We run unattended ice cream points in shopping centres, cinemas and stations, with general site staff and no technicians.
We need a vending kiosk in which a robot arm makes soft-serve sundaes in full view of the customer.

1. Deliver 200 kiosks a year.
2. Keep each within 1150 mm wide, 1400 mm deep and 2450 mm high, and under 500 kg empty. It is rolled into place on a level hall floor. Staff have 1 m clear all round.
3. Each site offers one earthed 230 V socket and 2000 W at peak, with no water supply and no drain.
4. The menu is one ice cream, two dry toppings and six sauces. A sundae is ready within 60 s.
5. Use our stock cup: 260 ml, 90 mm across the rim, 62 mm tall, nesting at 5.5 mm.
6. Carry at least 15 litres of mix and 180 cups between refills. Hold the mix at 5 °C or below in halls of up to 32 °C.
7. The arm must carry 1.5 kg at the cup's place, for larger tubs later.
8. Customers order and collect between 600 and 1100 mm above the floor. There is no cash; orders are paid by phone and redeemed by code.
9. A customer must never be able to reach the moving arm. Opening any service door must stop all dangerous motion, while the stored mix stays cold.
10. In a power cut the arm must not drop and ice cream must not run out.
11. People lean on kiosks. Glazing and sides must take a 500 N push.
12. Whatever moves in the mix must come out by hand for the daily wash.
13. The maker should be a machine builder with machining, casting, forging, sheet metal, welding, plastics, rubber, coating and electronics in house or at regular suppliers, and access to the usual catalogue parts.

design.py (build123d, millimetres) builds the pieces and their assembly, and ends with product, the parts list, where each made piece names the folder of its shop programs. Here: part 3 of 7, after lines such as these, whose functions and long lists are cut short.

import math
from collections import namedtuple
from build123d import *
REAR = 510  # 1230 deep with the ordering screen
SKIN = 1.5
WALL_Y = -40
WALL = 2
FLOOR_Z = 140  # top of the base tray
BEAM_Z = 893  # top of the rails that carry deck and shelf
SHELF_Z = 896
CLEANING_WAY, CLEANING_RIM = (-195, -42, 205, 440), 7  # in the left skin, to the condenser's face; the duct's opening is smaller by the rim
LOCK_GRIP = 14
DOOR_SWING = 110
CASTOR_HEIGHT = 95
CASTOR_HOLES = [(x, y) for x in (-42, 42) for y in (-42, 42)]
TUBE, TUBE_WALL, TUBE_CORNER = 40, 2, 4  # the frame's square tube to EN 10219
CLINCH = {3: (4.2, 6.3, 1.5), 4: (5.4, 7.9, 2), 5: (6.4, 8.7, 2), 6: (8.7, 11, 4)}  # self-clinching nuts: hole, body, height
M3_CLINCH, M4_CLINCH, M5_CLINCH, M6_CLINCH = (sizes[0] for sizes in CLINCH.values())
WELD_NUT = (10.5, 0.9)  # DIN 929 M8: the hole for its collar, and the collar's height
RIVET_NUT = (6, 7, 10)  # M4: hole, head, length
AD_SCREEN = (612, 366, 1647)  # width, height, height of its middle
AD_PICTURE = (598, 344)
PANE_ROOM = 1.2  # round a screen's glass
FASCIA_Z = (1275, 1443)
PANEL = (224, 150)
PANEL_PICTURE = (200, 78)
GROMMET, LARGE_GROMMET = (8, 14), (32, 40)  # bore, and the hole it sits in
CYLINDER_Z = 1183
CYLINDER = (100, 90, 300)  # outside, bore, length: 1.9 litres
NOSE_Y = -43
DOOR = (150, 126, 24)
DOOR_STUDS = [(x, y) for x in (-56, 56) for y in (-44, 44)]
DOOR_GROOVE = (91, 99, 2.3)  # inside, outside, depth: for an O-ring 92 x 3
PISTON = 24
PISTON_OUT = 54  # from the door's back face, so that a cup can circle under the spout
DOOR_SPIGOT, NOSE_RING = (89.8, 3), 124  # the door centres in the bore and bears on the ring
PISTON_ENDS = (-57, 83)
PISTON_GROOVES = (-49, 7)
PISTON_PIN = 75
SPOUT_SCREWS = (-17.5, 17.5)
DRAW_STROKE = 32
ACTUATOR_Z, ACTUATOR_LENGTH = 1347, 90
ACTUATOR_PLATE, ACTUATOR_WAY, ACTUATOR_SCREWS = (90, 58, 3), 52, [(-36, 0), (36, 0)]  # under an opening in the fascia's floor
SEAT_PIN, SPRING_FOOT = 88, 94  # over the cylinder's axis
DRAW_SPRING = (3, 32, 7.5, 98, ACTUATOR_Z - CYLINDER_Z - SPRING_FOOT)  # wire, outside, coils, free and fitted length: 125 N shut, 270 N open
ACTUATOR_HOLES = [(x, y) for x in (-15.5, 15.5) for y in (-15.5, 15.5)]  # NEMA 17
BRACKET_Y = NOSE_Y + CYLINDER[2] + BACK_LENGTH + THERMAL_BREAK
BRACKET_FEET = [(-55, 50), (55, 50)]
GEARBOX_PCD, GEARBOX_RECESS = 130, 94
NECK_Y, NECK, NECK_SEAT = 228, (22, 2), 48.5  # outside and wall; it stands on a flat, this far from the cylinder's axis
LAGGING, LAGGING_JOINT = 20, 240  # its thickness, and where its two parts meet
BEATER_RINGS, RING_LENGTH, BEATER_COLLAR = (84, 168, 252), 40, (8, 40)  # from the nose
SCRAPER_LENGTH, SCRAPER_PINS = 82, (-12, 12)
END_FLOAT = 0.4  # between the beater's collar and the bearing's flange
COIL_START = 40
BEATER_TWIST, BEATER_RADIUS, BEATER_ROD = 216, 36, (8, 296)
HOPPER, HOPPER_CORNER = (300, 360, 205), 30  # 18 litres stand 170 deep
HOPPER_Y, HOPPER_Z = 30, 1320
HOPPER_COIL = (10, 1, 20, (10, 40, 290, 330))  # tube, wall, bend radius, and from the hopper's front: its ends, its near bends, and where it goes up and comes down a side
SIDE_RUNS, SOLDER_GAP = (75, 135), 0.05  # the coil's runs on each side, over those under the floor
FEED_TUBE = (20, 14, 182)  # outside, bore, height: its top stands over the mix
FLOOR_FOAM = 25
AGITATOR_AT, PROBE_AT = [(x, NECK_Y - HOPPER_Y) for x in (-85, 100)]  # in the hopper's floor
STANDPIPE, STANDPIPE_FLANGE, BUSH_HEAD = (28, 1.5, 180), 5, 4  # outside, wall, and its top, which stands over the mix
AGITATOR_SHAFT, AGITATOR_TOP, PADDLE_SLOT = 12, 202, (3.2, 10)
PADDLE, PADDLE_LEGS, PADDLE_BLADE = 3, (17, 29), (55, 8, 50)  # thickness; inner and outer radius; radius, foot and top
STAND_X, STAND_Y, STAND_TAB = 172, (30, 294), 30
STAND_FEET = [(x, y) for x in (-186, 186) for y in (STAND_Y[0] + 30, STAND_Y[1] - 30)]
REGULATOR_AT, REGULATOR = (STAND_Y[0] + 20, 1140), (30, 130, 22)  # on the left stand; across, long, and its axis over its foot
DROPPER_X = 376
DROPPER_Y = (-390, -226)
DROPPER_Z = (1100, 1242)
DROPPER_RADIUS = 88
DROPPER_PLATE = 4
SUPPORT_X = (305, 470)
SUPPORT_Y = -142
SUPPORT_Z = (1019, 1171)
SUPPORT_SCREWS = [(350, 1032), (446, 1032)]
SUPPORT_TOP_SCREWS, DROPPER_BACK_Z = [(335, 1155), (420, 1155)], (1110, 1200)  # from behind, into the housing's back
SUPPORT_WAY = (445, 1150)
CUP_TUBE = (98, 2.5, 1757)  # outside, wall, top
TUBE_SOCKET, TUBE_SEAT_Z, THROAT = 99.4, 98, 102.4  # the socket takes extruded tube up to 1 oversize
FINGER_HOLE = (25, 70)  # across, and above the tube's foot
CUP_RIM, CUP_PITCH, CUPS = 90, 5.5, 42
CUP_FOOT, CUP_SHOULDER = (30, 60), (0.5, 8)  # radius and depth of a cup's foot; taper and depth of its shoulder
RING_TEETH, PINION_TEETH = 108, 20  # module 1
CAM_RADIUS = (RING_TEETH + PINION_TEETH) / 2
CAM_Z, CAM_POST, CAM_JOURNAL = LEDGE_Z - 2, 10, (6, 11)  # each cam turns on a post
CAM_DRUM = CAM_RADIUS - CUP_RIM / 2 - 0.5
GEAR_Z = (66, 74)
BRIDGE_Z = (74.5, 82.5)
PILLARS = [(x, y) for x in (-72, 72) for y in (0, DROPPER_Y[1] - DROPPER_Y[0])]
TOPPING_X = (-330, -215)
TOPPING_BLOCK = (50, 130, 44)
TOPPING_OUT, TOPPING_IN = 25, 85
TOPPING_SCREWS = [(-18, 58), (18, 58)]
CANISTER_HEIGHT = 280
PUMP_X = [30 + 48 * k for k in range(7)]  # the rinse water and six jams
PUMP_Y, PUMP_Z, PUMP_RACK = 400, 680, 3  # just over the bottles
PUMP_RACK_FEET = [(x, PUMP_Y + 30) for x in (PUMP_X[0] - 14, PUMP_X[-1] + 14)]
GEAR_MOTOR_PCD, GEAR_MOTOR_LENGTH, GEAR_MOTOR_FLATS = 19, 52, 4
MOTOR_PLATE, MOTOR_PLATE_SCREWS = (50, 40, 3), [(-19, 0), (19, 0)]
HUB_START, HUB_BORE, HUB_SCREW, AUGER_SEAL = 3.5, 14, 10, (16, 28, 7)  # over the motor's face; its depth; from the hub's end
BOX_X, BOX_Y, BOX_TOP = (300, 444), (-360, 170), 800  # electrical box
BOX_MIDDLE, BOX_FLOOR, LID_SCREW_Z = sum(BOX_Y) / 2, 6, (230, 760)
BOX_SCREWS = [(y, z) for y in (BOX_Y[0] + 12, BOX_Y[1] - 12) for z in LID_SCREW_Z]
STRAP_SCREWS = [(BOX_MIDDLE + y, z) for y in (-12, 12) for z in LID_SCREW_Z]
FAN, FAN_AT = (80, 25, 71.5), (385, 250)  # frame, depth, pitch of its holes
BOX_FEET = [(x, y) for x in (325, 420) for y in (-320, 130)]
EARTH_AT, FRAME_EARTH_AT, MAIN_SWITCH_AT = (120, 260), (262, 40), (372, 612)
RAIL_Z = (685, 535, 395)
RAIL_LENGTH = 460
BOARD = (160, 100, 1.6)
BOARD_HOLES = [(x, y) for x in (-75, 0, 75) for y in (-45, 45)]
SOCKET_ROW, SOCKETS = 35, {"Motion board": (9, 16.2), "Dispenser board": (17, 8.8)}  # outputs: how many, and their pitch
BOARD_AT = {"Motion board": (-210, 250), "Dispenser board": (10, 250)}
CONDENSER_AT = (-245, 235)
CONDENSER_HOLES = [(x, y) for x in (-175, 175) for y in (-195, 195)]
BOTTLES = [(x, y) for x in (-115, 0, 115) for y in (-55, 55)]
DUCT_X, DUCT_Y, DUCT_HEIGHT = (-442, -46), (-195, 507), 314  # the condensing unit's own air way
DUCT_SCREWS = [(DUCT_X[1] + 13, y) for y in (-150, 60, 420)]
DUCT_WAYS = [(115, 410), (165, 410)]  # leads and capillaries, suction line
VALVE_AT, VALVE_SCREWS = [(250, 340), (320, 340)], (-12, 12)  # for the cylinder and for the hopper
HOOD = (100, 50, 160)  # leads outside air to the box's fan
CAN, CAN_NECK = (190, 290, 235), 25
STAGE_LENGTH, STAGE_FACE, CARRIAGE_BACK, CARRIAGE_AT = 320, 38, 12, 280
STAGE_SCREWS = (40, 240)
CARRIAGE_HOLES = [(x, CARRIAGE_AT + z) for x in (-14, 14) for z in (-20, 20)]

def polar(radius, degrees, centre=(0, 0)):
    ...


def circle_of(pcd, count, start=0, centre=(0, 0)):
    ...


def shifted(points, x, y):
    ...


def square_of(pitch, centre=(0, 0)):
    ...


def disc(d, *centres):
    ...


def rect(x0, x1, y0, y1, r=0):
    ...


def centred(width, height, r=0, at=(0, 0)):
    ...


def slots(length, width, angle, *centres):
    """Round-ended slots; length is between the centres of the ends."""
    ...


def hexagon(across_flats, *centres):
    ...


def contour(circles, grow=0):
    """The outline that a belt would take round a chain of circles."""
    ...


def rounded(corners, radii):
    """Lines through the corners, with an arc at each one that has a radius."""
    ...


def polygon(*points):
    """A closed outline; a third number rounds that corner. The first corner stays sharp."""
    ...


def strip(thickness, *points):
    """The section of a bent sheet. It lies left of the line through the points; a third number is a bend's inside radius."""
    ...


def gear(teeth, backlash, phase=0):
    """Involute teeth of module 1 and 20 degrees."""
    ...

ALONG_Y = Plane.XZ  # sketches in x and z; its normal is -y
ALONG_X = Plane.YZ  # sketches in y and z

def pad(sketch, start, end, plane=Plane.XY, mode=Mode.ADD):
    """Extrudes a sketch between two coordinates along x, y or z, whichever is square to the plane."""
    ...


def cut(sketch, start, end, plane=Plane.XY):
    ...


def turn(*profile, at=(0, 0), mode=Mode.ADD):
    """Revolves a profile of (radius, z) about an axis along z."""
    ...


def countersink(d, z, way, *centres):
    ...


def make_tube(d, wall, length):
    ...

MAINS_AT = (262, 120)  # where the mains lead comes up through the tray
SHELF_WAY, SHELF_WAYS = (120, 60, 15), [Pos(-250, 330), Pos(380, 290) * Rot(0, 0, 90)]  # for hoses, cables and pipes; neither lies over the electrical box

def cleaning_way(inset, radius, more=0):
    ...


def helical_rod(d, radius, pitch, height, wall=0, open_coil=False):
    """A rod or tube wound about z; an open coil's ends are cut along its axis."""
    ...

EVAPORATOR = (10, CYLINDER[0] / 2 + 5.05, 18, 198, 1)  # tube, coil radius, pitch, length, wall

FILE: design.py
OVER_COIL = EVAPORATOR[1] + EVAPORATOR[0] / 2 - 0.05
PROBE_Z = COIL_START + 5.75 * EVAPORATOR[2]  # between two turns, halfway along
BEATER_HELIX = (12, BEATER_RADIUS, (BEATER_ROD[1] - BEATER_ROD[0]) * 360 / BEATER_TWIST, BEATER_ROD[1] - BEATER_ROD[0])
FLIGHT_HELIX, FLIGHT_AT = (12, BEATER_RADIUS, 60, 24), (11, 30)  # from the nose, and degrees on from a rod
AUGER_HELIX = (4, 10, 16, 96)


def make_evaporator_coil():
    return helical_rod(*EVAPORATOR)


def make_beater_rod():
    return helical_rod(*BEATER_HELIX)


def make_pusher_flight():
    """Two of them press the frozen mix into the door's outlet"""
    return helical_rod(*FLIGHT_HELIX, open_coil=True)


def make_beater_ring():
    """Carries a scraper's two pins"""
    with BuildPart() as ring:
        pad(disc(60) - disc(52), -RING_LENGTH / 2, RING_LENGTH / 2)
        cut(disc(6, *[(0, z) for z in SCRAPER_PINS]), 0, 31, ALONG_X)
    return ring.part


def make_beater_collar():
    """The beater's front end, which runs on the bearing in the door; bored and faced from the shaft after welding"""
    length = BEATER_COLLAR[1] - BEATER_COLLAR[0]
    with BuildPart() as collar:
        turn((27, 0), (30, 0), (30, length), (26, length), (26, 1))
    return collar.part


SCRAPER_SECTION = [(30.7, -7), (42, -7), (44.05, 9), (30.7, 6)]  # its edge leads, and lies on the bore; it floats 0.7 over its ring


def make_scraper():
    """Floats on two pins and lifts off for washing; the mix presses on its raked face and holds its edge to the wall"""
    with BuildPart() as scraper:
        pad(polygon(*SCRAPER_SECTION), -SCRAPER_LENGTH / 2, SCRAPER_LENGTH / 2)
        cut(disc(6.2, *[(0, z) for z in SCRAPER_PINS]), 30, 45, ALONG_X)
    return scraper.part


SHAFT, SHAFT_START, SHAFT_END, SHAFT_FLAT = 20, 286, 420, 40
SEAL_LENGTH, SEAL_SQUEEZE = 6.3, 0.3  # a V-ring of 7.5, in a room of 6 to 6.4 as the beater floats
BEARING_SEAT = (20, 12)  # in the door: across and deep


def make_beater_shaft():
    """Two flats drive it"""
    r = SHAFT / 2
    with BuildPart() as shaft:
        turn((0, SHAFT_START), (r - 0.5, SHAFT_START), (r, SHAFT_START + 0.5), (r, SHAFT_END - 1), (r - 1, SHAFT_END), (0, SHAFT_END))
        for side in (-1, 1):
            cut(rect(side * 8, side * 12, -12, 12), SHAFT_END - SHAFT_FLAT, SHAFT_END)
    return shaft.part


def make_beater_disc():
    """Joins the rods to the shaft"""
    return make_tube(60, 30 - SHAFT / 2 - 0.05, 10)


def make_front_bearing():
    """Pressed into the door, it carries the beater's collar, and its flange holds the beater back on the shaft's seal"""
    seat, deep, face, r, thrust = BEARING_SEAT[0] / 2 + 0.03, BEARING_SEAT[1] - 1, DOOR_SPIGOT[1], 25.8, BEATER_COLLAR[0] - END_FLOAT
    with BuildPart() as bearing:
        turn((0, -deep), (seat - 0.5, -deep), (seat, 0.5 - deep), (seat, face), (24, face), (29.5, face + 2), (29.5, thrust), (r, thrust), (r, 32), (r - 2, 34), (0, 34))
    return bearing.part


def make_feed_neck():
    return make_tube(*NECK, HOPPER_Z + SKIN - CYLINDER_Z - NECK_SEAT)


def make_feed_tube():
    """Meters mix through its side hole, which faces the paddle, and air through its top"""
    outside, bore, height = FEED_TUBE[0] / 2, FEED_TUBE[1] / 2, FEED_TUBE[2]
    with BuildPart() as tube:
        turn((bore, -25), (8.4, -25), (8.9, -24.5), (8.9, 0), (outside, 0), (outside, height), (bore, height))
        cut(disc(4, (0, 10)), -outside, 0, ALONG_X)
    return tube.part

def make_freezer_stand():
    """One of two that carry the hopper, by tabs that take little cold through the foam"""
    half, top = (STAND_Y[1] - STAND_Y[0]) / 2, HOPPER_Z - SHELF_Z
    with BuildPart() as stand:
        pad(strip(WALL, (-STAND_X - 26, 0), (WALL - STAND_X, 0, WALL), (WALL - STAND_X, top - WALL, WALL), (90 - STAND_X, top - WALL)), -half, half, ALONG_Y)
        cut(disc(5.5, *shifted(STAND_FEET[:2], 0, -sum(STAND_Y) / 2)), 0, WALL)
        cut(rect(40 - half, half - 40, 60, top - 50, 20), -STAND_X, 0, ALONG_X)
        cut(rect(STAND_TAB - half, half - STAND_TAB, top - 12, top + 12, 4), -STAND_X, 0, ALONG_X)
        cut(disc(4.5, *[(REGULATOR_AT[0] - sum(STAND_Y) / 2, REGULATOR_AT[1] - SHELF_Z + u) for u in VALVE_SCREWS]), -STAND_X, 0, ALONG_X)
    return stand.part


def make_hopper_trough():
    half, length, height = HOPPER[0] / 2, *HOPPER[1:]
    with BuildPart() as trough:
        pad(strip(SKIN, (-half - 22, height - SKIN), (-half, height - SKIN, SKIN), (-half, 0, HOPPER_CORNER), (half, 0, HOPPER_CORNER), (half, height - SKIN, SKIN), (half + 22, height - SKIN)), 0, length, ALONG_Y)
        cut(disc(NECK[0] + 0.2, (0, NECK_Y - HOPPER_Y)) + disc(STANDPIPE[0] + 0.2, AGITATOR_AT) + disc(8.4, PROBE_AT), 0, SKIN)
    return trough.part


def make_hopper_end():
    half = HOPPER[0] / 2
    with BuildPart() as end:
        pad(polygon((-half, HOPPER[2]), (-half, 0, HOPPER_CORNER + SKIN), (half, 0, HOPPER_CORNER + SKIN), (half, HOPPER[2])), 0, SKIN, ALONG_Y)
    return end.part


def hopper_coil_path():
    """Its corners on the centre line; it passes behind the stands' tabs."""
    d, _, radius, (ends, near, up, down) = HOPPER_COIL
    x, (low, high) = (HOPPER[0] + d) / 2 + SOLDER_GAP, SIDE_RUNS
    half = [(3 * radius, ends, 0), (3 * radius, up, 0), (x, up, 0), (x, up, low), (x, near, low), (x, near, high), (x, down, high), (x, down, 0), (radius, down, 0), (radius, near, 0)]
    return [Vector(-u, y, z) for u, y, z in half] + [Vector(*corner) for corner in half[::-1]]


def make_hopper_coil():
    """Four runs soldered under the trough and two on each side; a regulator at its outlet keeps it from boiling below -2 C"""
    d, wall, radius, _ = HOPPER_COIL
    corners = hopper_coil_path()
    with BuildPart() as coil:
        with BuildSketch(Plane(corners[0], z_dir=(0, 1, 0))):
            Circle(d / 2)
            Circle(d / 2 - wall, mode=Mode.SUBTRACT)
        sweep(path=Wire(rounded(corners, [radius] * (len(corners) - 2))))
    return coil.part


FOAM_X, FOAM_Y = HOPPER[0] / 2 + LAGGING, (-SKIN - LAGGING, HOPPER[1] + SKIN + LAGGING)  # the outside of the hopper's foam


def make_hopper_foam():
    """One on each side, up to the rim, pressed over the coil"""
    with BuildPart() as foam:
        pad(rect(-HOPPER[1] / 2 - SKIN, HOPPER[1] / 2 + SKIN, 0, HOPPER[2] - SKIN), 0, LAGGING, ALONG_X)
    return foam.part


def make_hopper_end_foam():
    with BuildPart() as foam:
        pad(rect(-FOAM_X, FOAM_X, 0, HOPPER[2]), 0, LAGGING, ALONG_X)
    return foam.part


def floor_foam(end):
    """The floor's two pads meet round standpipe, neck and probe, and are pressed over the coil"""
    pad(rect(1 - FOAM_X, FOAM_X - 1, end, NECK_Y - HOPPER_Y), -FLOOR_FOAM, 0)
    cut(disc(NECK[0], (0, NECK_Y - HOPPER_Y)) + disc(STANDPIPE[0], AGITATOR_AT) + disc(12, PROBE_AT), -FLOOR_FOAM, 0)


def make_hopper_floor_foam():
    """Notched for the coil's two pipes"""
    d, _, radius, (ends, *_) = HOPPER_COIL
    with BuildPart() as foam:
        floor_foam(FOAM_Y[0])
        cut(slots(2 * (ends - FOAM_Y[0]), d, 90, (-3 * radius, FOAM_Y[0]), (3 * radius, FOAM_Y[0])), -FLOOR_FOAM, 0)
    return foam.part


def make_hopper_rear_foam():
    with BuildPart() as foam:
        floor_foam(FOAM_Y[1])
    return foam.part


def make_hopper_lid():
    """Lifts off whole"""
    with BuildPart() as lid:
        pad(strip(SKIN, (-174, -15), (-174, 0, SKIN), (174, 0, SKIN), (174, -15)), *FOAM_Y, ALONG_Y)
    return lid.part


def make_lid_foam():
    with BuildPart() as foam:
        pad(rect(-FOAM_X - 2, FOAM_X + 2, *FOAM_Y, 5), 0, LAGGING)
    return foam.part


def motor_hub(d, length):
    """Goes on a gear motor's 6 mm shaft by a blind bore, with a set screw on the flat"""
    turn((3, 0), (d / 2 - 0.5, 0), (d / 2, 0.5), (d / 2, length - 0.5), (d / 2 - 0.5, length), (0, length), (0, HUB_BORE), (3, HUB_BORE))
    cut(disc(3, (0, HUB_SCREW)), 0, d, ALONG_X)


def make_motor_hub():
    with BuildPart() as hub:
        motor_hub(AUGER_SEAL[0], 25)
    return hub.part


# The agitator's motor hangs under the hopper. Its shaft rises through a pipe that is welded into the floor, so that it needs no seal
AGITATOR_FACE = -FLOOR_FOAM - STANDPIPE_FLANGE - MOTOR_PLATE[2]
AGITATOR_LENGTH = AGITATOR_TOP - AGITATOR_FACE - HUB_START


def make_standpipe():
    return make_tube(*STANDPIPE[:2], STANDPIPE[2] + FLOOR_FOAM)


def make_standpipe_flange():
    with BuildPart() as flange:
        pad(centred(*MOTOR_PLATE[:2], 4) - disc(STANDPIPE[0] - 2 * STANDPIPE[1]), 0, STANDPIPE_FLANGE)
        cut(disc(4, *MOTOR_PLATE_SCREWS), 0, STANDPIPE_FLANGE)
    return flange.part


def make_standpipe_bush():
    """Caps the pipe and carries the shaft; it lifts out for washing."""
    bore, plug, head = AGITATOR_SHAFT / 2 + 0.1, STANDPIPE[0] / 2 - STANDPIPE[1] - 0.15, STANDPIPE[0] / 2 + 1
    with BuildPart() as bush:
        turn((bore, -14), (plug - 0.5, -14), (plug, -13.5), (plug, 0), (head, 0), (head, BUSH_HEAD - 1), (head - 1, BUSH_HEAD), (bore, BUSH_HEAD))
    return bush.part


def make_agitator_shaft():
    with BuildPart() as shaft:
        motor_hub(AGITATOR_SHAFT, AGITATOR_LENGTH)
        cut(centred(AGITATOR_SHAFT + 2, PADDLE_SLOT[0]), AGITATOR_LENGTH - PADDLE_SLOT[1], AGITATOR_LENGTH)
    return shaft.part


def make_agitator_paddle():
    """Straddles the pipe, and hangs by its notch in the shaft's slot, from which it lifts off by hand"""
    (inner, outer), (tip, foot, top), notch, seat = PADDLE_LEGS, PADDLE_BLADE, AGITATOR_SHAFT / 2 + 0.15, AGITATOR_TOP - PADDLE_SLOT[1]
    arch = STANDPIPE[2] + BUSH_HEAD + 1
    half = [(notch, seat, 0), (notch, arch, 1), (inner, arch, 1), (inner, foot, 3), (tip, foot, 15), (tip, top, 8), (outer, top, 10), (outer, AGITATOR_TOP, 8)]
    with BuildPart() as paddle:
        pad(polygon(*half, *[(-x, z, r) for x, z, r in half[::-1]]), -PADDLE / 2, PADDLE / 2, ALONG_Y)
    return paddle.part


def make_gearbox_bracket():
    axis = (0, CYLINDER_Z - SHELF_Z)
    with BuildPart() as bracket:
        pad(strip(5, (0, axis[1] + 80), (0, 0, 5), (75, 0)), -80, 80, ALONG_X)
        cut(disc(GEARBOX_RECESS + 1, axis) + disc(9, *circle_of(GEARBOX_PCD, 4, 45, axis)), 0, 5, ALONG_Y)
        cut(disc(6.6, *BRACKET_FEET), 0, 5)
    return bracket.part


def make_freezer_door():
    """z = 0 bears on the cylinder's nose; the piston runs up and down in its boss."""
    width, height, thick = DOOR
    spigot, long = DOOR_SPIGOT[0] / 2, DOOR_SPIGOT[1]
    with BuildPart() as door:
        pad(centred(width, height, 22), 0, thick)
        pad(centred(44, height), thick, PISTON_OUT + 20)
        turn((0, 0), (spigot, 0), (spigot, 0.5 - long), (spigot - 0.5, -long), (0, -long))
        cut(disc(PISTON, (0, PISTON_OUT)), -height, height, ALONG_Y)
        add(Solid.make_cone(PISTON / 2 + 1, PISTON / 2, 1, Plane((0, height / 2, PISTON_OUT), z_dir=(0, -1, 0))), mode=Mode.SUBTRACT)  # leads the O-rings in
        cut(disc(9, *DOOR_STUDS), 0, thick)
        cut(disc(16, (0, -33)), -long, PISTON_OUT)  # the outlet
        cut(disc(BEARING_SEAT[0]), -long, BEARING_SEAT[1])
        cut(disc(3, *[(x, PISTON_OUT) for x in SPOUT_SCREWS]), -height / 2, 10 - height / 2, ALONG_Y)
        cut(disc(DOOR_GROOVE[1]) - disc(DOOR_GROOVE[0]), 0, DOOR_GROOVE[2])
    return door.part


def make_draw_piston():
    """Its fork is open to the rear, so that it slides off the actuator's pin when the door is taken off for cleaning."""
    low, high = PISTON_ENDS
    r = PISTON / 2 - 0.05
    with BuildPart() as piston:
        turn((0, low), (r - 1, low), (r, low + 1), (r, high - 0.5), (r - 0.5, high), (0, high))
        for z in PISTON_GROOVES:
            cut(disc(PISTON) - disc(20), z - 1.6, z + 1.6)
        cut(centred(5.4, PISTON + 2), PISTON_PIN - 9, high)
        cut(rect(-2.2, PISTON, PISTON_PIN - 2.1, PISTON_PIN + 2.1), -PISTON, PISTON, ALONG_X)
    return piston.part


def make_actuator_plate():
    """Actuator and spring are built up on it, and go into the fascia from below"""
    with BuildPart() as plate:
        pad(centred(*ACTUATOR_PLATE[:2], 6) - disc(PISTON + 2), 0, ACTUATOR_PLATE[2])
        cut(disc(3.4, *ACTUATOR_HOLES) + disc(4.5, *ACTUATOR_SCREWS), 0, ACTUATOR_PLATE[2])
    return plate.part


def make_spring_seat():
    """Pinned on the actuator's rod; z = 0 carries the spring"""
    pin, flange, pilot = SEAT_PIN - SPRING_FOOT, DRAW_SPRING[1] / 2, DRAW_SPRING[1] / 2 - DRAW_SPRING[0] - 0.5
    with BuildPart() as seat:
        turn((5.05, pin - 4), (10, pin - 4), (10, -2), (flange, -2), (flange, 0), (pilot, 0), (pilot, 4), (pilot - 1, 5), (5.05, 5))
        cut(disc(4, (0, pin)), -flange, flange, ALONG_X)
    return seat.part


def make_draw_spring():
    """Shuts the valve, driving the actuator's ball screw back, whenever the actuator has no current"""
    wire, outside, *_, fitted = DRAW_SPRING
    return make_tube(outside, wire, fitted)


def make_spout():
    with BuildPart() as spout:
        turn((7, -18), (22, -18), (23, -17), (23, 0), (PISTON / 2 + 0.04, 0), (PISTON / 2 + 0.04, 5.5), (PISTON / 2 - 0.5, 6), (10, 6), (7, -8))
        cut(disc(3.4, *[(x, 0) for x in SPOUT_SCREWS]), -18, 0)
        cut(disc(6, *[(x, 0) for x in SPOUT_SCREWS]), -18, -9)
    return spout.part


def make_hand_nut():
    with BuildPart() as nut:
        pad(disc(16), 0, 10)
        pad(contour([(*p, 4) for p in circle_of(38, 3)]), 10, 24)
        chamfer(nut.faces().sort_by(Axis.Z)[-1].edges(), 2)
        cut(disc(8), 0, 19)
    return nut.part


# ================================================================ cup droppers
# The housing's origin lies under the front tube, on top of its plate.
DROPPER_PITCH = DROPPER_Y[1] - DROPPER_Y[0]
DROPPER_BACK = SUPPORT_Y - DROPPER_Y[0]
DROPPER_AXES = [(0, 0), (0, DROPPER_PITCH)]
CAM_ANGLES = (45, 135, 225, 315)  # the first cam is the driven one
DROPPER_CAMS = [[polar(CAM_RADIUS, angle, axis) for angle in CAM_ANGLES] for axis in DROPPER_AXES]
CAM_POSTS = DROPPER_CAMS[0] + DROPPER_CAMS[1]
DROPPER_HEIGHT = DROPPER_Z[1] - DROPPER_Z[0] - DROPPER_PLATE


def dropper_outline(inset, back):
    r = DROPPER_RADIUS - inset
    return polygon((-r, back), (-r, -r, r), (r, -r, r), (r, back))


def make_dropper_support():
    with BuildPart() as support:
        pad(strip(3, (SUPPORT_X[0], WALL_Y), (SUPPORT_X[0], SUPPORT_Y, 3), (SUPPORT_X[1], SUPPORT_Y, 3), (SUPPORT_X[1], WALL_Y)), *SUPPORT_Z)
        cut(disc(M6_CLINCH, *SUPPORT_SCREWS), SUPPORT_Y, SUPPORT_Y + 3, ALONG_Y)
        cut(disc(6.6, *SUPPORT_TOP_SCREWS), SUPPORT_Y, SUPPORT_Y + 3, ALONG_Y)
        cut(disc(GROMMET[1], SUPPORT_WAY), SUPPORT_Y, SUPPORT_Y + 3, ALONG_Y)  # for the cable
    return support.part


def make_dropper_plate():
    thick, drop = DROPPER_PLATE, SUPPORT_Z[0] - DROPPER_Z[0] - DROPPER_PLATE
    with BuildPart() as plate:
        pad(dropper_outline(SKIN, DROPPER_BACK - 12), -thick, 0)
        pad(strip(thick, (DROPPER_BACK, drop), (DROPPER_BACK, 0, thick), (DROPPER_BACK - 12, 0)), SUPPORT_X[0] - DROPPER_X, DROPPER_RADIUS - SKIN, ALONG_X)
        cut(disc(CUP_RIM + 3, *DROPPER_AXES), -thick, 0)
        cut(disc(4.5, *CAM_POSTS) + disc(4, *PILLARS), -thick, 0)
        countersink(9, -thick, -1, *CAM_POSTS)
        cut(disc(6.6, *shifted(SUPPORT_SCREWS, -DROPPER_X, -DROPPER_Z[0] - thick)), DROPPER_BACK - thick, DROPPER_BACK, ALONG_Y)
    return plate.part


def make_dropper_shell():
    r = DROPPER_RADIUS
    with BuildPart() as shell:
        pad(strip(SKIN, (-r, DROPPER_BACK - 1), (-r, -r, r - SKIN), (r, -r, r - SKIN), (r, DROPPER_BACK - 1)), -DROPPER_PLATE, DROPPER_HEIGHT - SKIN)
    return shell.part


def make_dropper_back():
    """Welded between the shell's sides, it takes the pull of the two upper screws"""
    half = DROPPER_RADIUS - SKIN
    with BuildPart() as back:
        pad(rect(DROPPER_X - half, DROPPER_X + half, *DROPPER_BACK_Z), -3, 0, ALONG_Y)
        cut(disc(M6_CLINCH, *SUPPORT_TOP_SCREWS) + disc(GROMMET[1] + 6, SUPPORT_WAY), -3, 0, ALONG_Y)
    return back.part


def make_dropper_lid():
    with BuildPart() as lid:
        pad(dropper_outline(0, DROPPER_BACK - 1), 0, SKIN)
        cut(disc(THROAT + 0.8, *DROPPER_AXES), 0, SKIN)
    return lid.part


def dropper_motor_holes(k):
    return circle_of(GEAR_MOTOR_PCD, 2, CAM_ANGLES[0] + 90, DROPPER_CAMS[k][0])


def make_dropper_bridge():
    """Holds the throats and the motors, and keeps the cams down"""
    thick = BRIDGE_Z[1] - BRIDGE_Z[0]
    with BuildPart() as bridge:
        pad(dropper_outline(4, DROPPER_BACK - 14), 0, thick)
        cut(disc(CUP_TUBE[0] + 0.2, *DROPPER_AXES) + disc(4.5, *PILLARS), 0, thick)
        for k, cams in enumerate(DROPPER_CAMS):
            cut(disc(9.2, cams[0]) + disc(3.4, *dropper_motor_holes(k)), 0, thick)
            countersink(6.8, 0, -1, *dropper_motor_holes(k))
    return bridge.part


def make_dropper_spacer():
    return make_tube(8, 1.5, BRIDGE_Z[0])


def make_cup_throat():
    """Its turned foot is the ring gear's journal, and the cup tube stands loose in its socket"""
    journal, bore, socket, low, top = CUP_TUBE[0] / 2, CUP_TUBE[0] / 2 - CUP_TUBE[1], TUBE_SOCKET / 2, GEAR_Z[0] + 0.5, DROPPER_HEIGHT
    with BuildPart() as throat:
        turn((bore, low), (journal - 0.5, low), (journal, low + 0.5), (journal, BRIDGE_Z[1]), (THROAT / 2, BRIDGE_Z[1]), (THROAT / 2, top), (socket + 0.5, top), (socket, top - 0.5),
             (socket, TUBE_SEAT_Z), (bore + 0.5, TUBE_SEAT_Z), (bore, TUBE_SEAT_Z - 3))
    return throat.part


def make_cup_tube():
    """Lifted 40 and tilted out through the cup door, it takes a whole sleeve of cups, which a finger holds until the tube is back."""
    with BuildPart() as tube:
        add(make_tube(*CUP_TUBE[:2], CUP_TUBE[2] - DROPPER_Z[0] - DROPPER_PLATE - TUBE_SEAT_Z))
        cut(disc(FINGER_HOLE[0], (0, FINGER_HOLE[1])), 0, CUP_TUBE[0], ALONG_Y)
    return tube.part


RING_BACKLASH, RING_PLAY = 0.1, 0.3


def make_dropper_ring():
    """Runs on the throat and turns four cams together"""
    with BuildPart() as ring:
        pad(gear(RING_TEETH, RING_BACKLASH), 0, GEAR_Z[1] - GEAR_Z[0])
        cut(disc(CUP_TUBE[0] + RING_PLAY), 0, GEAR_Z[1] - GEAR_Z[0])
    return ring.part


def cam_gap(radius):
    """The sector in which the ledge is left out and the blade stands over it; its sides have draft."""
    return loft([Pos(0, 0, z) * polygon((0, 0), polar(radius, 180 - half), (-radius, 0), polar(radius, 180 + half)) for z, half in ((0, 66), (5, 64))], mode=Mode.PRIVATE)


def cam_room():
    """The hollow of a cam's drum, hub and all."""
    with BuildPart() as room:
        turn((0, 0), (CAM_DRUM - 2, 0), (CAM_DRUM - 2.3, GEAR_Z[0] - CAM_Z - 2.5), (0, GEAR_Z[0] - CAM_Z - 2.5))
    return room.part


CAM_WEDGE = [(205, 4.6), (194, 3.7), (183, 2.8), (172, 1.9), (161, 1), (150, 0.1), (140, 0.1)]  # degrees, and the height of its underside


def cam_wedge():
    """The scroll under the blade: once the ledge has gone, it drives the lowest rim 4 down, off the stack."""
    inner, outer, top = CAM_DRUM - 0.2, CAM_DRUM + 2.8, 5.5
    sections = [Wire.make_polygon([(*polar(r, angle), z) for r, z in ((inner + 0.15, low), (outer - 0.15, low), (outer, top), (inner, top))]) for angle, low in CAM_WEDGE]
    return Solid.make_loft(sections, ruled=True)


def make_dropper_cam():
    """The ledge carries the lowest rim. Half a turn on, the wedge strips that cup while the blade holds the next"""
    low, high = (z - CAM_Z for z in GEAR_Z)
    bore, deep = CAM_JOURNAL[0] / 2, CAM_JOURNAL[1] + 0.5
    with BuildPart() as cam:
        turn((0, 0), (CAM_DRUM + 3, 0), (CAM_DRUM + 3, 2), (CAM_DRUM, 2), (CAM_DRUM - 0.3, low), (0, low))
        add(cam_gap(60), mode=Mode.SUBTRACT)
        pad(disc(2 * CAM_DRUM + 6) & polygon((0, 0), polar(60, 117), (-60, 0), polar(60, 243)), 5, 7)
        add(cam_wedge())
        add(cam_room(), mode=Mode.SUBTRACT)
        turn((bore + 0.5, 0), (bore + 2, 0), (bore + 2.2, deep), (bore, deep), (bore + 0.1, 0.5))
        pad(gear(PINION_TEETH, 0.15, 180 / PINION_TEETH), low, high)
        cut(disc(6.1) & centred(GEAR_MOTOR_FLATS + 0.04, 8), low, high)  # takes a motor's shaft
        turn((5.1, low), (6.7, low), (6.85, high), (4.95, high), mode=Mode.SUBTRACT)
    return cam.part


def make_cam_post():
    r, top = CAM_JOURNAL[0] / 2 - 0.04, CAM_Z + CAM_JOURNAL[1]
    with BuildPart() as post:
        turn((0, 0), (CAM_POST / 2, 0), (CAM_POST / 2, CAM_Z), (r, CAM_Z), (r, top - 0.5), (r - 0.5, top), (0, top))
        cut(disc(4), 0, 12)
    return post.part


def cup_wall(lift=0):
    """A cup's outside, from the middle of its foot to under its rim."""
    r, (foot, depth), (step, shoulder) = CUP_RIM / 2 - 3, CUP_FOOT, CUP_SHOULDER
    return [(0, lift - depth), (foot, lift - depth), (r - step, lift - shoulder), (r, lift)]


def make_cup():
    """The lowest cup, of 260 ml, which clings to the next by its shoulder; z = 0 is under its rim."""
    r, (step, shoulder) = CUP_RIM / 2, CUP_SHOULDER
    mouth = r - 3 - step * (CUP_PITCH - 2) / shoulder
    with BuildPart() as cup:
        turn(*cup_wall(), (r, 0), (r, 2), (mouth, 2), *cup_wall(CUP_PITCH)[2:0:-1], *cup_wall(1)[1::-1])
    return cup.part


def make_cup_stack():
    """The other cups, nested; z = 0 is under their lowest rim."""
    r = CUP_RIM / 2
    rims = [p for k in range(CUPS - 1) for p in ((r - 3, CUP_PITCH * k), (r, CUP_PITCH * k), (r, CUP_PITCH * k + 2), (r - 3, CUP_PITCH * k + 2))]
    floor = rims[-1][1] - CUP_FOOT[1] - 1
    with BuildPart() as stack:
        turn(*cup_wall()[:-1], *rims, (CUP_FOOT[0] - 1, floor), (0, floor))
    return stack.part


# ================================================================ toppings
AUGER_Z = 22


def make_topping_block():
    width, length, height = TOPPING_BLOCK
    with BuildPart() as block:
        pad(rect(-width / 2, width / 2, 0, length), 0, height)
        cut(disc(25, (0, AUGER_Z)), 10, length, ALONG_Y)
        cut(disc(22, (0, TOPPING_OUT)), 0, AUGER_Z)
        cut(disc(22, (0, TOPPING_IN)), AUGER_Z, height)
        cut(disc(34, (0, TOPPING_IN)), height - 6, height)
        cut(disc(4, *TOPPING_SCREWS), 0, 12)
        cut(disc(AUGER_SEAL[1], (0, AUGER_Z)), length - AUGER_SEAL[2], length, ALONG_Y)
        cut(disc(4, *shifted(MOTOR_PLATE_SCREWS, 0, AUGER_Z)), length - 12, length, ALONG_Y)
    return block.part


def make_auger_plate():
    """Carries a gear motor, and keeps the lip seal in its seat."""
    thick, motor = MOTOR_PLATE[2], circle_of(GEAR_MOTOR_PCD, 2, 90)
    with BuildPart() as plate:
        pad(centred(*MOTOR_PLATE[:2], 4), 0, thick)
        cut(disc(9.2) + disc(4.5, *MOTOR_PLATE_SCREWS) + disc(3.4, *motor), 0, thick)
        countersink(6.8, thick, 1, *motor)
    return plate.part


def make_auger_coil():
    return helical_rod(*AUGER_HELIX, open_coil=True)


def make_topping_funnel():
    socket = TUBE_SOCKET / 2
    with BuildPart() as funnel:
        turn((11, -6), (16.4, -6), (16.9, -5.5), (16.9, 0), (22, 0), (53, 38), (53, 56), (socket, 56), (socket, 42), (46, 42), (11, 0))
    return funnel.part


def make_canister_holder():
    """Keeps the funnels upright; they lift out for washing."""
    with BuildPart() as holder:
        pad(rect(TOPPING_X[0] - 63, TOPPING_X[1] + 63, WALL_Y + WALL, TOPPING_IN + 63), 0, 3)
        cut(disc(106.6, *[(x, TOPPING_IN) for x in TOPPING_X]), 0, 3)
    return holder.part


def make_canister():
    return make_tube(*CUP_TUBE[:2], CANISTER_HEIGHT)


def make_canister_lid():
    inside = CUP_TUBE[0] / 2 - CUP_TUBE[1] - 0.2
    with BuildPart() as lid:
        turn((0, -6), (inside - 1, -6), (inside, -5), (inside, 0), (51, 0), (51, 5), (50, 6), (0, 6))
    return lid.part


def make_pump_rack():
    """Hangs under the shelf, so that each pump draws its jam through half a metre of hose and pushes it the rest of the way."""
    level = PUMP_Z - BEAM_Z
    with BuildPart() as rack:
        pad(strip(PUMP_RACK, (45, 0), (0, 0, PUMP_RACK), (0, level - 40)), PUMP_X[0] - 30, PUMP_X[-1] + 30, ALONG_X)
        cut(disc(30, *[(x, level) for x in PUMP_X]) + disc(M3_CLINCH, *[(x, level + z) for x in PUMP_X for z in (-25, 25)]), 0, PUMP_RACK, ALONG_Y)
        cut(rect(PUMP_X[0] + 20, PUMP_X[-1] - 20, level + 60, -50, 20), 0, PUMP_RACK, ALONG_Y)
        cut(disc(5.5, *shifted(PUMP_RACK_FEET, 0, -PUMP_Y)), -PUMP_RACK, 0)
    return rack.part


# ================================================================ condenser duct
def make_condenser_duct():
    """Air comes up through the tray, passes the coil and leaves by the rear door, and so does a leak of refrigerant. The water cans stand on it."""
    (left, right), rail = DUCT_X, REAR - TUBE - 2
    with BuildPart() as duct:
        pad(strip(WALL, (right + 24, WALL), (right, WALL, WALL), (right, DUCT_HEIGHT, WALL), (left, DUCT_HEIGHT, WALL), (left, 0)), *DUCT_Y, ALONG_Y)
        cut(rect(rail, REAR, 0, TUBE + 6), left, right + 24, ALONG_X)
        cut(rect(left, left + 20, REAR - 16, REAR), 0, DUCT_HEIGHT)  # the door's edge swings here
        cut(disc(5.5, *DUCT_SCREWS), 0, WALL)
        cut(Pos(0, -FLOOR_Z) * cleaning_way(CLEANING_RIM, 8), left, left + WALL, ALONG_X)
        cut(disc(LARGE_GROMMET[1], *shifted(DUCT_WAYS, 0, -FLOOR_Z)) + disc(4.5, *[(y + u, z - FLOOR_Z) for y, z in VALVE_AT for u in VALVE_SCREWS]), right - WALL, right, ALONG_X)
    return duct.part


def make_duct_end():
    with BuildPart() as end:
        pad(rect(*DUCT_X, 0, DUCT_HEIGHT, 4), -SKIN, 0, ALONG_Y)
    return end.part


def make_duct_baffle():
    """Lies round the condenser's face, and parts the air that comes from the air that goes."""
    with BuildPart() as baffle:
        pad(rect(DUCT_X[0] + WALL, DUCT_X[1] - WALL, 5, DUCT_HEIGHT - WALL, 3) - rect(CONDENSER_AT[0] - 155, CONDENSER_AT[0] + 155, 17, 300, 5), 0, SKIN, ALONG_Y)
    return baffle.part


# ================================================================ electrical box
RAIL_SCREWS = [(BOX_MIDDLE + y, z) for z in RAIL_Z for y in (10 - RAIL_LENGTH / 2, RAIL_LENGTH / 2 - 10)]
BOX_WAYS = [(-300, 770), (110, 770), (MAINS_AT[1], 330), (40, 770)]  # in its back: to the arm and the front, to the freezer, mains, to the dispensers


def make_electrical_box():
    (back, front), (near, far) = BOX_X, BOX_Y
    with BuildPart() as box:
        pad(strip(WALL, (front, far - 24), (front, far, WALL), (back, far, WALL), (back, near, WALL), (front, near, WALL), (front, near + 24)), FLOOR_Z + BOX_FLOOR, BOX_TOP)
        cut(disc(M4_CLINCH, *BOX_SCREWS), front - WALL, front, ALONG_X)
        cut(disc(M4_CLINCH, *RAIL_SCREWS) + disc(M3_CLINCH, *[p for at in BOARD_AT.values() for p in shifted(BOARD_HOLES, *at)]), back, back + WALL, ALONG_X)
        cut(disc(LARGE_GROMMET[1], *BOX_WAYS) + disc(5.5, EARTH_AT), back, back + WALL, ALONG_X)
        cut(disc(22.4, MAIN_SWITCH_AT), far - WALL, far, ALONG_Y)
        cut(disc(M4_CLINCH, *square_of(FAN[2], FAN_AT)), near, near + WALL, ALONG_Y)
        for rise in range(-32, 33, 8):  # the fan draws its air here
            cut(slots(2 * math.sqrt(36**2 - rise**2), 5, 0, (FAN_AT[0], FAN_AT[1] + rise)), near, near + WALL, ALONG_Y)
        cut(slots(90, 5, 0, *[((back + front) / 2, z) for z in range(690, 781, 9)]), far - WALL, far, ALONG_Y)  # and it leaves here
    return box.part


def make_box_top():
    """Its eaves keep drips off the grommets and the vents."""
    with BuildPart() as top:
        pad(rect(BOX_X[0] - 15, BOX_X[1], BOX_Y[0], BOX_Y[1] + 20, 4), 0, WALL)
    return top.part


def make_fan_hood():
    """The fan fills the box with air from outside the cabinet, so that neither heat nor a leak of refrigerant gets in."""
    half, deep, high = HOOD[0] / 2, *HOOD[1:]
    with BuildPart() as hood:
        pad(strip(SKIN, (-half, 0), (-half, -deep, SKIN), (half, -deep, SKIN), (half, 0)), 0, high - 4)
        pad(strip(SKIN, (0, high), (-deep, high, SKIN), (-deep, high - 10)), 4 - half, half - 4, ALONG_X)
    return hood.part


def make_box_floor():
    with BuildPart() as floor:
        pad(rect(*BOX_X, *BOX_Y, 4), 0, BOX_FLOOR)
        cut(disc(6, *BOX_FEET), 0, BOX_FLOOR)
    return floor.part


def make_box_lid():
    """In two halves, which come out on either side of the middle post."""
    with BuildPart() as lid:
        pad(rect(BOX_Y[0] + 0.2, BOX_MIDDLE - 0.2, FLOOR_Z + TUBE + 5, BOX_TOP, 5), 0, SKIN, ALONG_X)
        cut(disc(5, *BOX_SCREWS[:2], *STRAP_SCREWS[:2]), 0, SKIN, ALONG_X)
    return lid.part


def make_lid_strap():
    with BuildPart() as strap:
        pad(rect(BOX_MIDDLE - 22, BOX_MIDDLE + 22, FLOOR_Z + TUBE + 5, BOX_TOP - 2, 5), -WALL, 0, ALONG_X)
        cut(disc(M4_CLINCH, *STRAP_SCREWS), -WALL, 0, ALONG_X)
    return strap.part


def socket_at(board, k):
    count, pitch = SOCKETS[board]
    return pitch * (k - (count - 1) / 2), SOCKET_ROW


def make_board():
    with BuildPart() as board:
        pad(centred(*BOARD[:2]), 0, BOARD[2])
        cut(disc(3.2, *BOARD_HOLES), 0, BOARD[2])
    return board.part


def make_motion_board():
    return make_board()


def make_dispenser_board():
    return make_board()


def make_switch_plate():
    """Carries the stop button, inside the upper rear door."""
    with BuildPart() as plate:
        pad(rect(-70, 0, -35, 35), 0, WALL, ALONG_Y)
        cut(disc(22.4, (-38, 0)), 0, WALL, ALONG_Y)
    return plate.part


# ================================================================ other bought units
HEADS = {"ISO4762": {3: (5.5, 3, 2.5), 4: (7, 4, 3), 5: (8.5, 5, 4), 6: (10, 6, 5), 8: (13, 8, 6)},
         "ISO7380": {4: (7.6, 2.2, 2.5), 6: (10.5, 3.3, 4)}, "ISO10642": {3: (6.72, 1.86, 2), 4: (8.96, 2.48, 2.5)}}  # across, high, key


def make_fastener(size):
    """A standard screw, stud or pin by its name, such as ISO4762 M3x12."""
    standard, numbers = size.split(",")[0].split()
    d, length = map(int, numbers.lstrip("M").split("x"))
    r = d / 2
    with BuildPart() as screw:
        if standard == "ISO2338":
            turn((0, 0), (0.8 * r, 0), (r, 0.1 * d), (r, length - 0.1 * d), (0.8 * r, length), (0, length))
        else:
            pad(disc(d), -length, 0)
        if standard in HEADS:
            across, high, key = HEADS[standard][d]
            top = 0 if standard == "ISO10642" else high
            if standard == "ISO4762":
                turn((0, 0), (across / 2, 0), (across / 2, 0.9 * high), (0.45 * across, high), (0, high))
            elif standard == "ISO7380":
                turn((0, 0), (across / 2, 0), (across / 2, 0.15 * high), (0.38 * across, 0.65 * high), (0.22 * across, high), (0, high))
            else:
                turn((0, 0), (across / 2, 0), (r, -high), (0, -high))
            cut(hexagon(key), top - 0.55 * high, top)
        if standard == "ISO4026":
            cut(hexagon(r), -r, 0)
    return screw.part


def make_nut_in_sheet(kind):
    """A clinch nut or a weld nut; z = 0 is the sheet's far face"""
    d = int(kind.split(",")[0][-1])
    with BuildPart() as nut:
        if d in CLINCH:
            shank, body, high = CLINCH[d]
            turn((d / 2, -0.9), (shank / 2, -0.9), (shank / 2, 0), (body / 2, 0), (body / 2, high), (d / 2, high))
        else:
            pad(hexagon(14) - disc(d), 0, 6.5)
            pad(disc(WELD_NUT[0] - 0.1) - disc(d), -WELD_NUT[1], 0)
    return nut.part


def make_rivet_nut():
    """Drawn before its neck is folded"""
    hole, head, length = RIVET_NUT
    with BuildPart() as nut:
        turn((2, -length), (hole / 2, -length), (hole / 2, (hole - head) / 2), (head / 2, 0), (2.35, 0), (2.35, 4.5 - length), (2, 4.5 - length))
    return nut.part


def make_o_ring(bore, cord):
    with BuildPart() as ring:
        Torus((bore + cord) / 2, cord / 2)
    return ring.part


def make_block(width, height, depth, radius=0):
    with BuildPart() as block:
        pad(centred(width, height, radius), 0, depth)
    return block.part

def make_castor():
    """A levelling castor, its pad screwed down beside the wheel; drawn as one piece"""
    with BuildPart() as castor:
        pad(centred(104, 104, 8), CASTOR_HEIGHT - 5, CASTOR_HEIGHT)
        turn((0, 26), (42, 26), (46, 30), (46, 62, 8), (26, 76), (26, CASTOR_HEIGHT - 5), (0, CASTOR_HEIGHT - 5))
        turn((0, 0), (24, 0), (27, 4), (27, 14), (20, 16), (20, 26), (0, 26), at=(-17, 0))
        pad(disc(56, (0, 29)), 12, 40, ALONG_X)
        cut(disc(9, *CASTOR_HOLES), CASTOR_HEIGHT - 5, CASTOR_HEIGHT)
    return castor.part


HINGE_PIN = (0, 5)


def make_hinge_fixed_leaf():
    """Its lug stops the door"""
    lug = [polar(3, DOOR_SWING - 90, polar(along, DOOR_SWING, HINGE_PIN)) for along in (2, 13)]
    with BuildPart() as leaf:
        pad(rect(-22, -5.5, 0, 2), -30, 30)
        pad(disc(9.6, HINGE_PIN) + polygon(*lug, (-14, 0), (-2, 0)), -9.9, 9.9)
        pad(disc(4, HINGE_PIN), -30, 30)
    return leaf.part


def make_hinge_moving_leaf():
    with BuildPart() as leaf:
        pad(rect(6, 22, 0, 2), -30, 30)
        for side in (-1, 1):
            pad(disc(9.6, HINGE_PIN) + rect(1, 6, 0, 2), side * 10, side * 30)
        cut(disc(4.1, HINGE_PIN), -30, 30)
    return leaf.part


def make_lock_barrel():
    with BuildPart() as barrel:
        turn((0, 0), (11.5, 0), (10, 2.5), (0, 2.5))
        pad(disc(19) & centred(30, 16), 0.2 - LOCK_GRIP, 0)
        cut(disc(13.1), -LOCK_GRIP, 3)
    return barrel.part


def make_lock_plug():
    with BuildPart() as plug:
        pad(disc(13), -LOCK_GRIP, 2.5)
        pad(centred(7, 7), -LOCK_GRIP - 2, -LOCK_GRIP)
        cut(centred(8, 2), -6, 2.5)
    return plug.part


def make_lock_cam():
    with BuildPart() as cam:
        pad(slots(21, 18, 0, (10.5, 0)) - centred(7, 7), -LOCK_GRIP - 2, -LOCK_GRIP)
        chamfer(cam.faces().sort_by(Axis.Z)[-1].outer_wire().edges(), 1.4, 3)  # draws the door in
    return cam.part


def screen_case(width, height, depth, pitch):
    """Its back lies on z = 0, with four M4 threads to VESA."""
    with BuildPart() as case:
        pad(centred(width, height, 14), 0, depth)
        cut(centred(width - 7, height - 7, 11), depth - 3, depth)
        cut(disc(4, *square_of(pitch)), 0, 8)
    return case.part


def screen_bezel(width, height, depth, picture):
    with BuildPart() as bezel:
        pad(centred(width - 7, height - 7, 11) - centred(*(size + 2 * PANE_ROOM for size in picture)), depth - 3, depth)
    return bezel.part


def make_ad_screen_case():
    with BuildPart() as case:
        pad(centred(*AD_SCREEN[:2], 12), 20, 60)
        pad(centred(160, 160, 10), 0, 20)
        cut(centred(*(size + 2 * PANE_ROOM for size in AD_PICTURE)), 57, 60)
        cut(disc(4, *square_of(100)), 0, 8)
    return case.part


def make_control_panel():
    with BuildPart() as panel:
        pad(centred(*PANEL, 18), 0, 4)
        pad(centred(PANEL[0] - 26, PANEL[1] - 26, 8), -25, 0)
        cut(centred(*PANEL_PICTURE), 3, 4)
    return panel.part


def make_gear_motor_case():
    with BuildPart() as case:
        turn((0, -GEAR_MOTOR_LENGTH), (12, -GEAR_MOTOR_LENGTH), (12, -21), (12.5, -21), (12.5, 0), (4.5, 0), (4.5, 2), (3.1, 2), (3.1, -10), (0, -10))
        cut(disc(3, *circle_of(GEAR_MOTOR_PCD, 2, 90)), -7, 0)
    return case.part


def make_gear_motor_shaft():
    with BuildPart() as shaft:
        pad(disc(6), -9.9, 4)
        pad(disc(6) & centred(GEAR_MOTOR_FLATS, 8), 4, 16)
    return shaft.part


def make_beater_gearbox():
    """A worm gearbox with a hollow output, and its motor"""
    with BuildPart() as gearbox:
        pad(disc(150), 0, 10)
        pad(disc(110), 10, 22)
        pad(rect(-60, 60, -50, 95, 15), 22, 122)
        pad(disc(110, (50, 77)), -85, -60, ALONG_X)
        pad(disc(138, (50, 77)), -300, -85, ALONG_X)
        pad(rect(-210, -130, -45, -10, 6), 37, 117)  # terminal box
        cut(disc(GEARBOX_RECESS), 0, 14)
        cut(disc(32.2), 0, 100)
        cut(disc(8, *circle_of(GEARBOX_PCD, 4, 45)), 0, 10)
    return gearbox.part


def make_gearbox_output():
    with BuildPart() as sleeve:
        pad(disc(32), 20, 99.9)
        cut(disc(20.1), 20, SHAFT_END - SHAFT_FLAT - (BRACKET_Y + 5 - NOSE_Y))
        cut(disc(20.1) & centred(16.1, 30), 20, SHAFT_END + 0.2 - (BRACKET_Y + 5 - NOSE_Y))
    return sleeve.part


def make_actuator_body():
    with BuildPart() as body:
        pad(centred(42, 42, 4), 0, ACTUATOR_LENGTH)
        pad(disc(22), -2, 0)
        cut(disc(10.1), -2, 20 + DRAW_STROKE)
        cut(disc(3, *ACTUATOR_HOLES), 0, 9)
    return body.part


STANDOFF = ACTUATOR_Z - FASCIA_Z[0] + 3


def make_actuator_standoff():
    with BuildPart() as standoff:
        pad(hexagon(5.5), 0, STANDOFF)
        pad(disc(3), STANDOFF, STANDOFF + 6)
        cut(disc(3), 0, 8)
    return standoff.part


def make_actuator_rod():
    pin = CYLINDER_Z + PISTON_PIN - ACTUATOR_Z
    with BuildPart() as rod:
        pad(disc(10), pin + 10, 20)
        pad(disc(10) & centred(5, 12), pin - 7, pin + 10)
        cut(disc(3.98, (0, pin), (0, pin + SEAT_PIN - PISTON_PIN)), -6, 6, ALONG_X)
    return rod.part


def make_stage_body(travel):
    """A rail, a lead screw and a stepper motor as one unit; its back lies on y = 0"""
    with BuildPart() as body:
        pad(rect(-14, 14, -16, 0) + rect(-18, 18, -26, -16), 0, STAGE_LENGTH)
        pad(rect(-20, 20, -35, 0), 0, CARRIAGE_AT - 30 - travel)
        pad(rect(-20, 20, -35, 0), CARRIAGE_AT + 30, STAGE_LENGTH)
        pad(rect(-21, 21, -42, 0, 4), -60, 0)
        cut(disc(5, *[(0, z) for z in STAGE_SCREWS]), -12, 0, ALONG_Y)
    return body.part


def make_stage_carriage():
    with BuildPart() as carriage:
        pad(rect(-22, 22, -STAGE_FACE, -CARRIAGE_BACK) - rect(-18.05, 18.05, -26.05, -15.95) - rect(-14.5, 14.5, -20, 0), CARRIAGE_AT - 30, CARRIAGE_AT + 30)
        cut(disc(4, *CARRIAGE_HOLES), -STAGE_FACE, 9 - STAGE_FACE, ALONG_Y)
    return carriage.part


def make_condensing_unit():
    """Compressor, condenser, fan and drier on one frame"""
    with BuildPart() as unit:
        pad(centred(380, 450, 10), 0, 4)
        pad(rect(-160, 160, -220, -140), 4, 310)
        pad(disc(254, (0, 160)), -140, -90, ALONG_Y)
        turn((0, 4), (95, 4), (95, 214, 70), (0, 214), at=(-30, 95))
        pad(disc(24, (120, 150)), 4, 140)
        cut(disc(8.5, *CONDENSER_HOLES), 0, 4)
    return unit.part


def make_solenoid_valve():
    """Its foot lies on z = 0"""
    with BuildPart() as valve:
        pad(centred(36, 24, 3), 0, 26)
        pad(rect(-15, 15, 12, 56, 3), 1, 31)  # coil
        cut(disc(4, *[(u, 0) for u in VALVE_SCREWS]), 0, 9)
    return valve.part


def make_pressure_regulator():
    """Its foot lies on z = 0"""
    d, length, high = REGULATOR
    with BuildPart() as regulator:
        pad(centred(36, 16, 3), 0, 12)
        pad(disc(d, (0, high)), -length / 2, length / 2, ALONG_X)
        cut(disc(4, *[(u, 0) for u in VALVE_SCREWS]), 0, 8)
    return regulator.part


def make_jam_cooler():
    with BuildPart() as cooler:
        pad(centred(430, 270, 25), 0, 360)
        cut(centred(360, 220, 15), 90, 360)
    return cooler.part


def make_cooler_lid():
    with BuildPart() as lid:
        pad(centred(430, 270, 25) - disc(16, *BOTTLES), 0, 25)
    return lid.part


def make_jam_bottle():
    with BuildPart() as bottle:
        turn((0, 0), (50, 0), (50, 190), (18, 225), (18, 245), (16, 245), (16, 224), (48, 189), (48, 2), (0, 2))
    return bottle.part


def make_water_can():
    width, length, height = CAN
    with BuildPart() as can:
        pad(centred(width, length, 25), 0, height)
        pad(disc(56), height, height + CAN_NECK)
        cut(centred(width - 4, length - 4, 23), 2, height - 2)
        cut(disc(48), height - 2, height + CAN_NECK)
    return can.part


def make_can_cap():
    """With a float switch, and a hole for the drain hose"""
    with BuildPart() as cap:
        turn((0, 0), (28.5, 0), (28.5, -12), (31, -12), (31, 3), (0, 3))
        pad(disc(14, (0, 14)), -70, 0)
        cut(disc(21, (0, -11)), 0, 3)
    return cap.part


def make_cylinder_probe():
    """Its saddle lies under the cylinder, inside the lagging"""
    with BuildPart() as probe:
        pad(rect(-6, 6, 0, CYLINDER[0] / 2 + 6) - disc(CYLINDER[0]), PROBE_Z - 3, PROBE_Z + 3)
    return probe.part


def make_pump():
    """A peristaltic head on its motor"""
    with BuildPart() as pump:
        pad(slots(22, 38, 90, (0, 0)), 0, 3)
        pad(disc(40), 3, 26)
        pad(disc(28), -50, 0)
        cut(disc(3.4, (0, -25), (0, 25)), 0, 3)
    return pump.part


def make_din_rail():
    """EN 60715 top hat, 35 x 7.5"""
    with BuildPart() as rail:
        pad(polygon((-13.5, 0), (13.5, 0), (13.5, 6.5), (17.5, 6.5), (17.5, 7.5), (12.5, 7.5), (12.5, 1), (-12.5, 1), (-12.5, 7.5), (-17.5, 7.5), (-17.5, 6.5), (-13.5, 6.5)), -RAIL_LENGTH / 2, RAIL_LENGTH / 2, ALONG_X)
        cut(disc(4.5, (10 - RAIL_LENGTH / 2, 0), (RAIL_LENGTH / 2 - 10, 0)), 0, 1)
    return rail.part


def make_rail_module(width, height, depth):
    """A unit that clips on the top hat rail, with a terminal step at top and bottom"""
    with BuildPart() as module:
        pad(centred(width, height), 3, depth - 16)
        pad(centred(width, height - 32), depth - 16, depth)
        cut(polygon((-16.9, 3), (16.9, 3), (16.9, 6.5), (17.5, 6.5), (17.5, 7.5), (-17.5, 7.5), (-17.5, 6.5), (-16.9, 6.5)), -width / 2, width / 2, ALONG_X)
        cut(centred(width, 1.5, 0, (0, -19.5)) + centred(width, 1.5, 0, (0, -16)), 7.5, 24)  # frees the sprung latch
        cut(centred(width, 1.5, 0, (0, -19.5)), 3, 7.5)
    return module.part


def make_flanged(head, high, shank, length, bore=0):
    """A head on z = 0 with a shank below it: glands, buttons, probes and the like."""
    with BuildPart() as part:
        turn((bore / 2, -length), (shank / 2, -length), (shank / 2, 0), (head / 2, 0), (head / 2, 0.7 * high), (head / 2 - 0.2 * high, high), (bore / 2, high))
    return part.part


def make_panel_nut(across, bore, thick):
    with BuildPart() as nut:
        pad(hexagon(across) - disc(bore), -thick, 0)
    return nut.part


def make_grommet(bore, hole, sheet=WALL):
    inner, groove, outer = bore / 2, hole / 2 - 0.1, hole / 2 + 2
    with BuildPart() as grommet:
        turn((inner, -sheet - 3), (groove, -sheet - 3), (groove + 0.9, -sheet - 1), (groove + 0.9, -sheet), (groove, -sheet), (groove, 0), (outer, 0), (outer, 3), (inner, 3))
    return grommet.part


def make_edge_guard():
    length, width, radius = SHELF_WAY
    with BuildPart() as guard:
        pad(centred(length + 8, width + 8, radius + 4), -1.5, 4.5)
        cut(centred(length + 8, width + 8) - centred(*SHELF_WAY), 0, 3)
        cut(centred(length - 3, width - 3, radius - 1.5), -1.5, 4.5)
    return guard.part


def make_fan_frame():
    """The air leaves at z = 0"""
    side, deep, pitch = FAN
    with BuildPart() as frame:
        pad(centred(side, side, 4) - disc(76.4) - disc(4.3, *square_of(pitch)), 0, deep)
        pad(disc(35) + centred(78, 4) + centred(4, 78), 0, 3)
        pad(disc(8), 3, 16)
    return frame.part


def make_fan_rotor():
    with BuildPart() as rotor:
        pad(disc(35), 3.4, FAN[1] - 0.5)
        for k in range(7):
            pad(centred(1.2, 22), 15, 35.5, Plane(Rot(0, 0, 360 * k / 7) * Pos(0, 0, 14) * Rot(50, 0, 0) * ALONG_X.location))
        cut(disc(8.1), 3.4, 16.1)
    return rotor.part
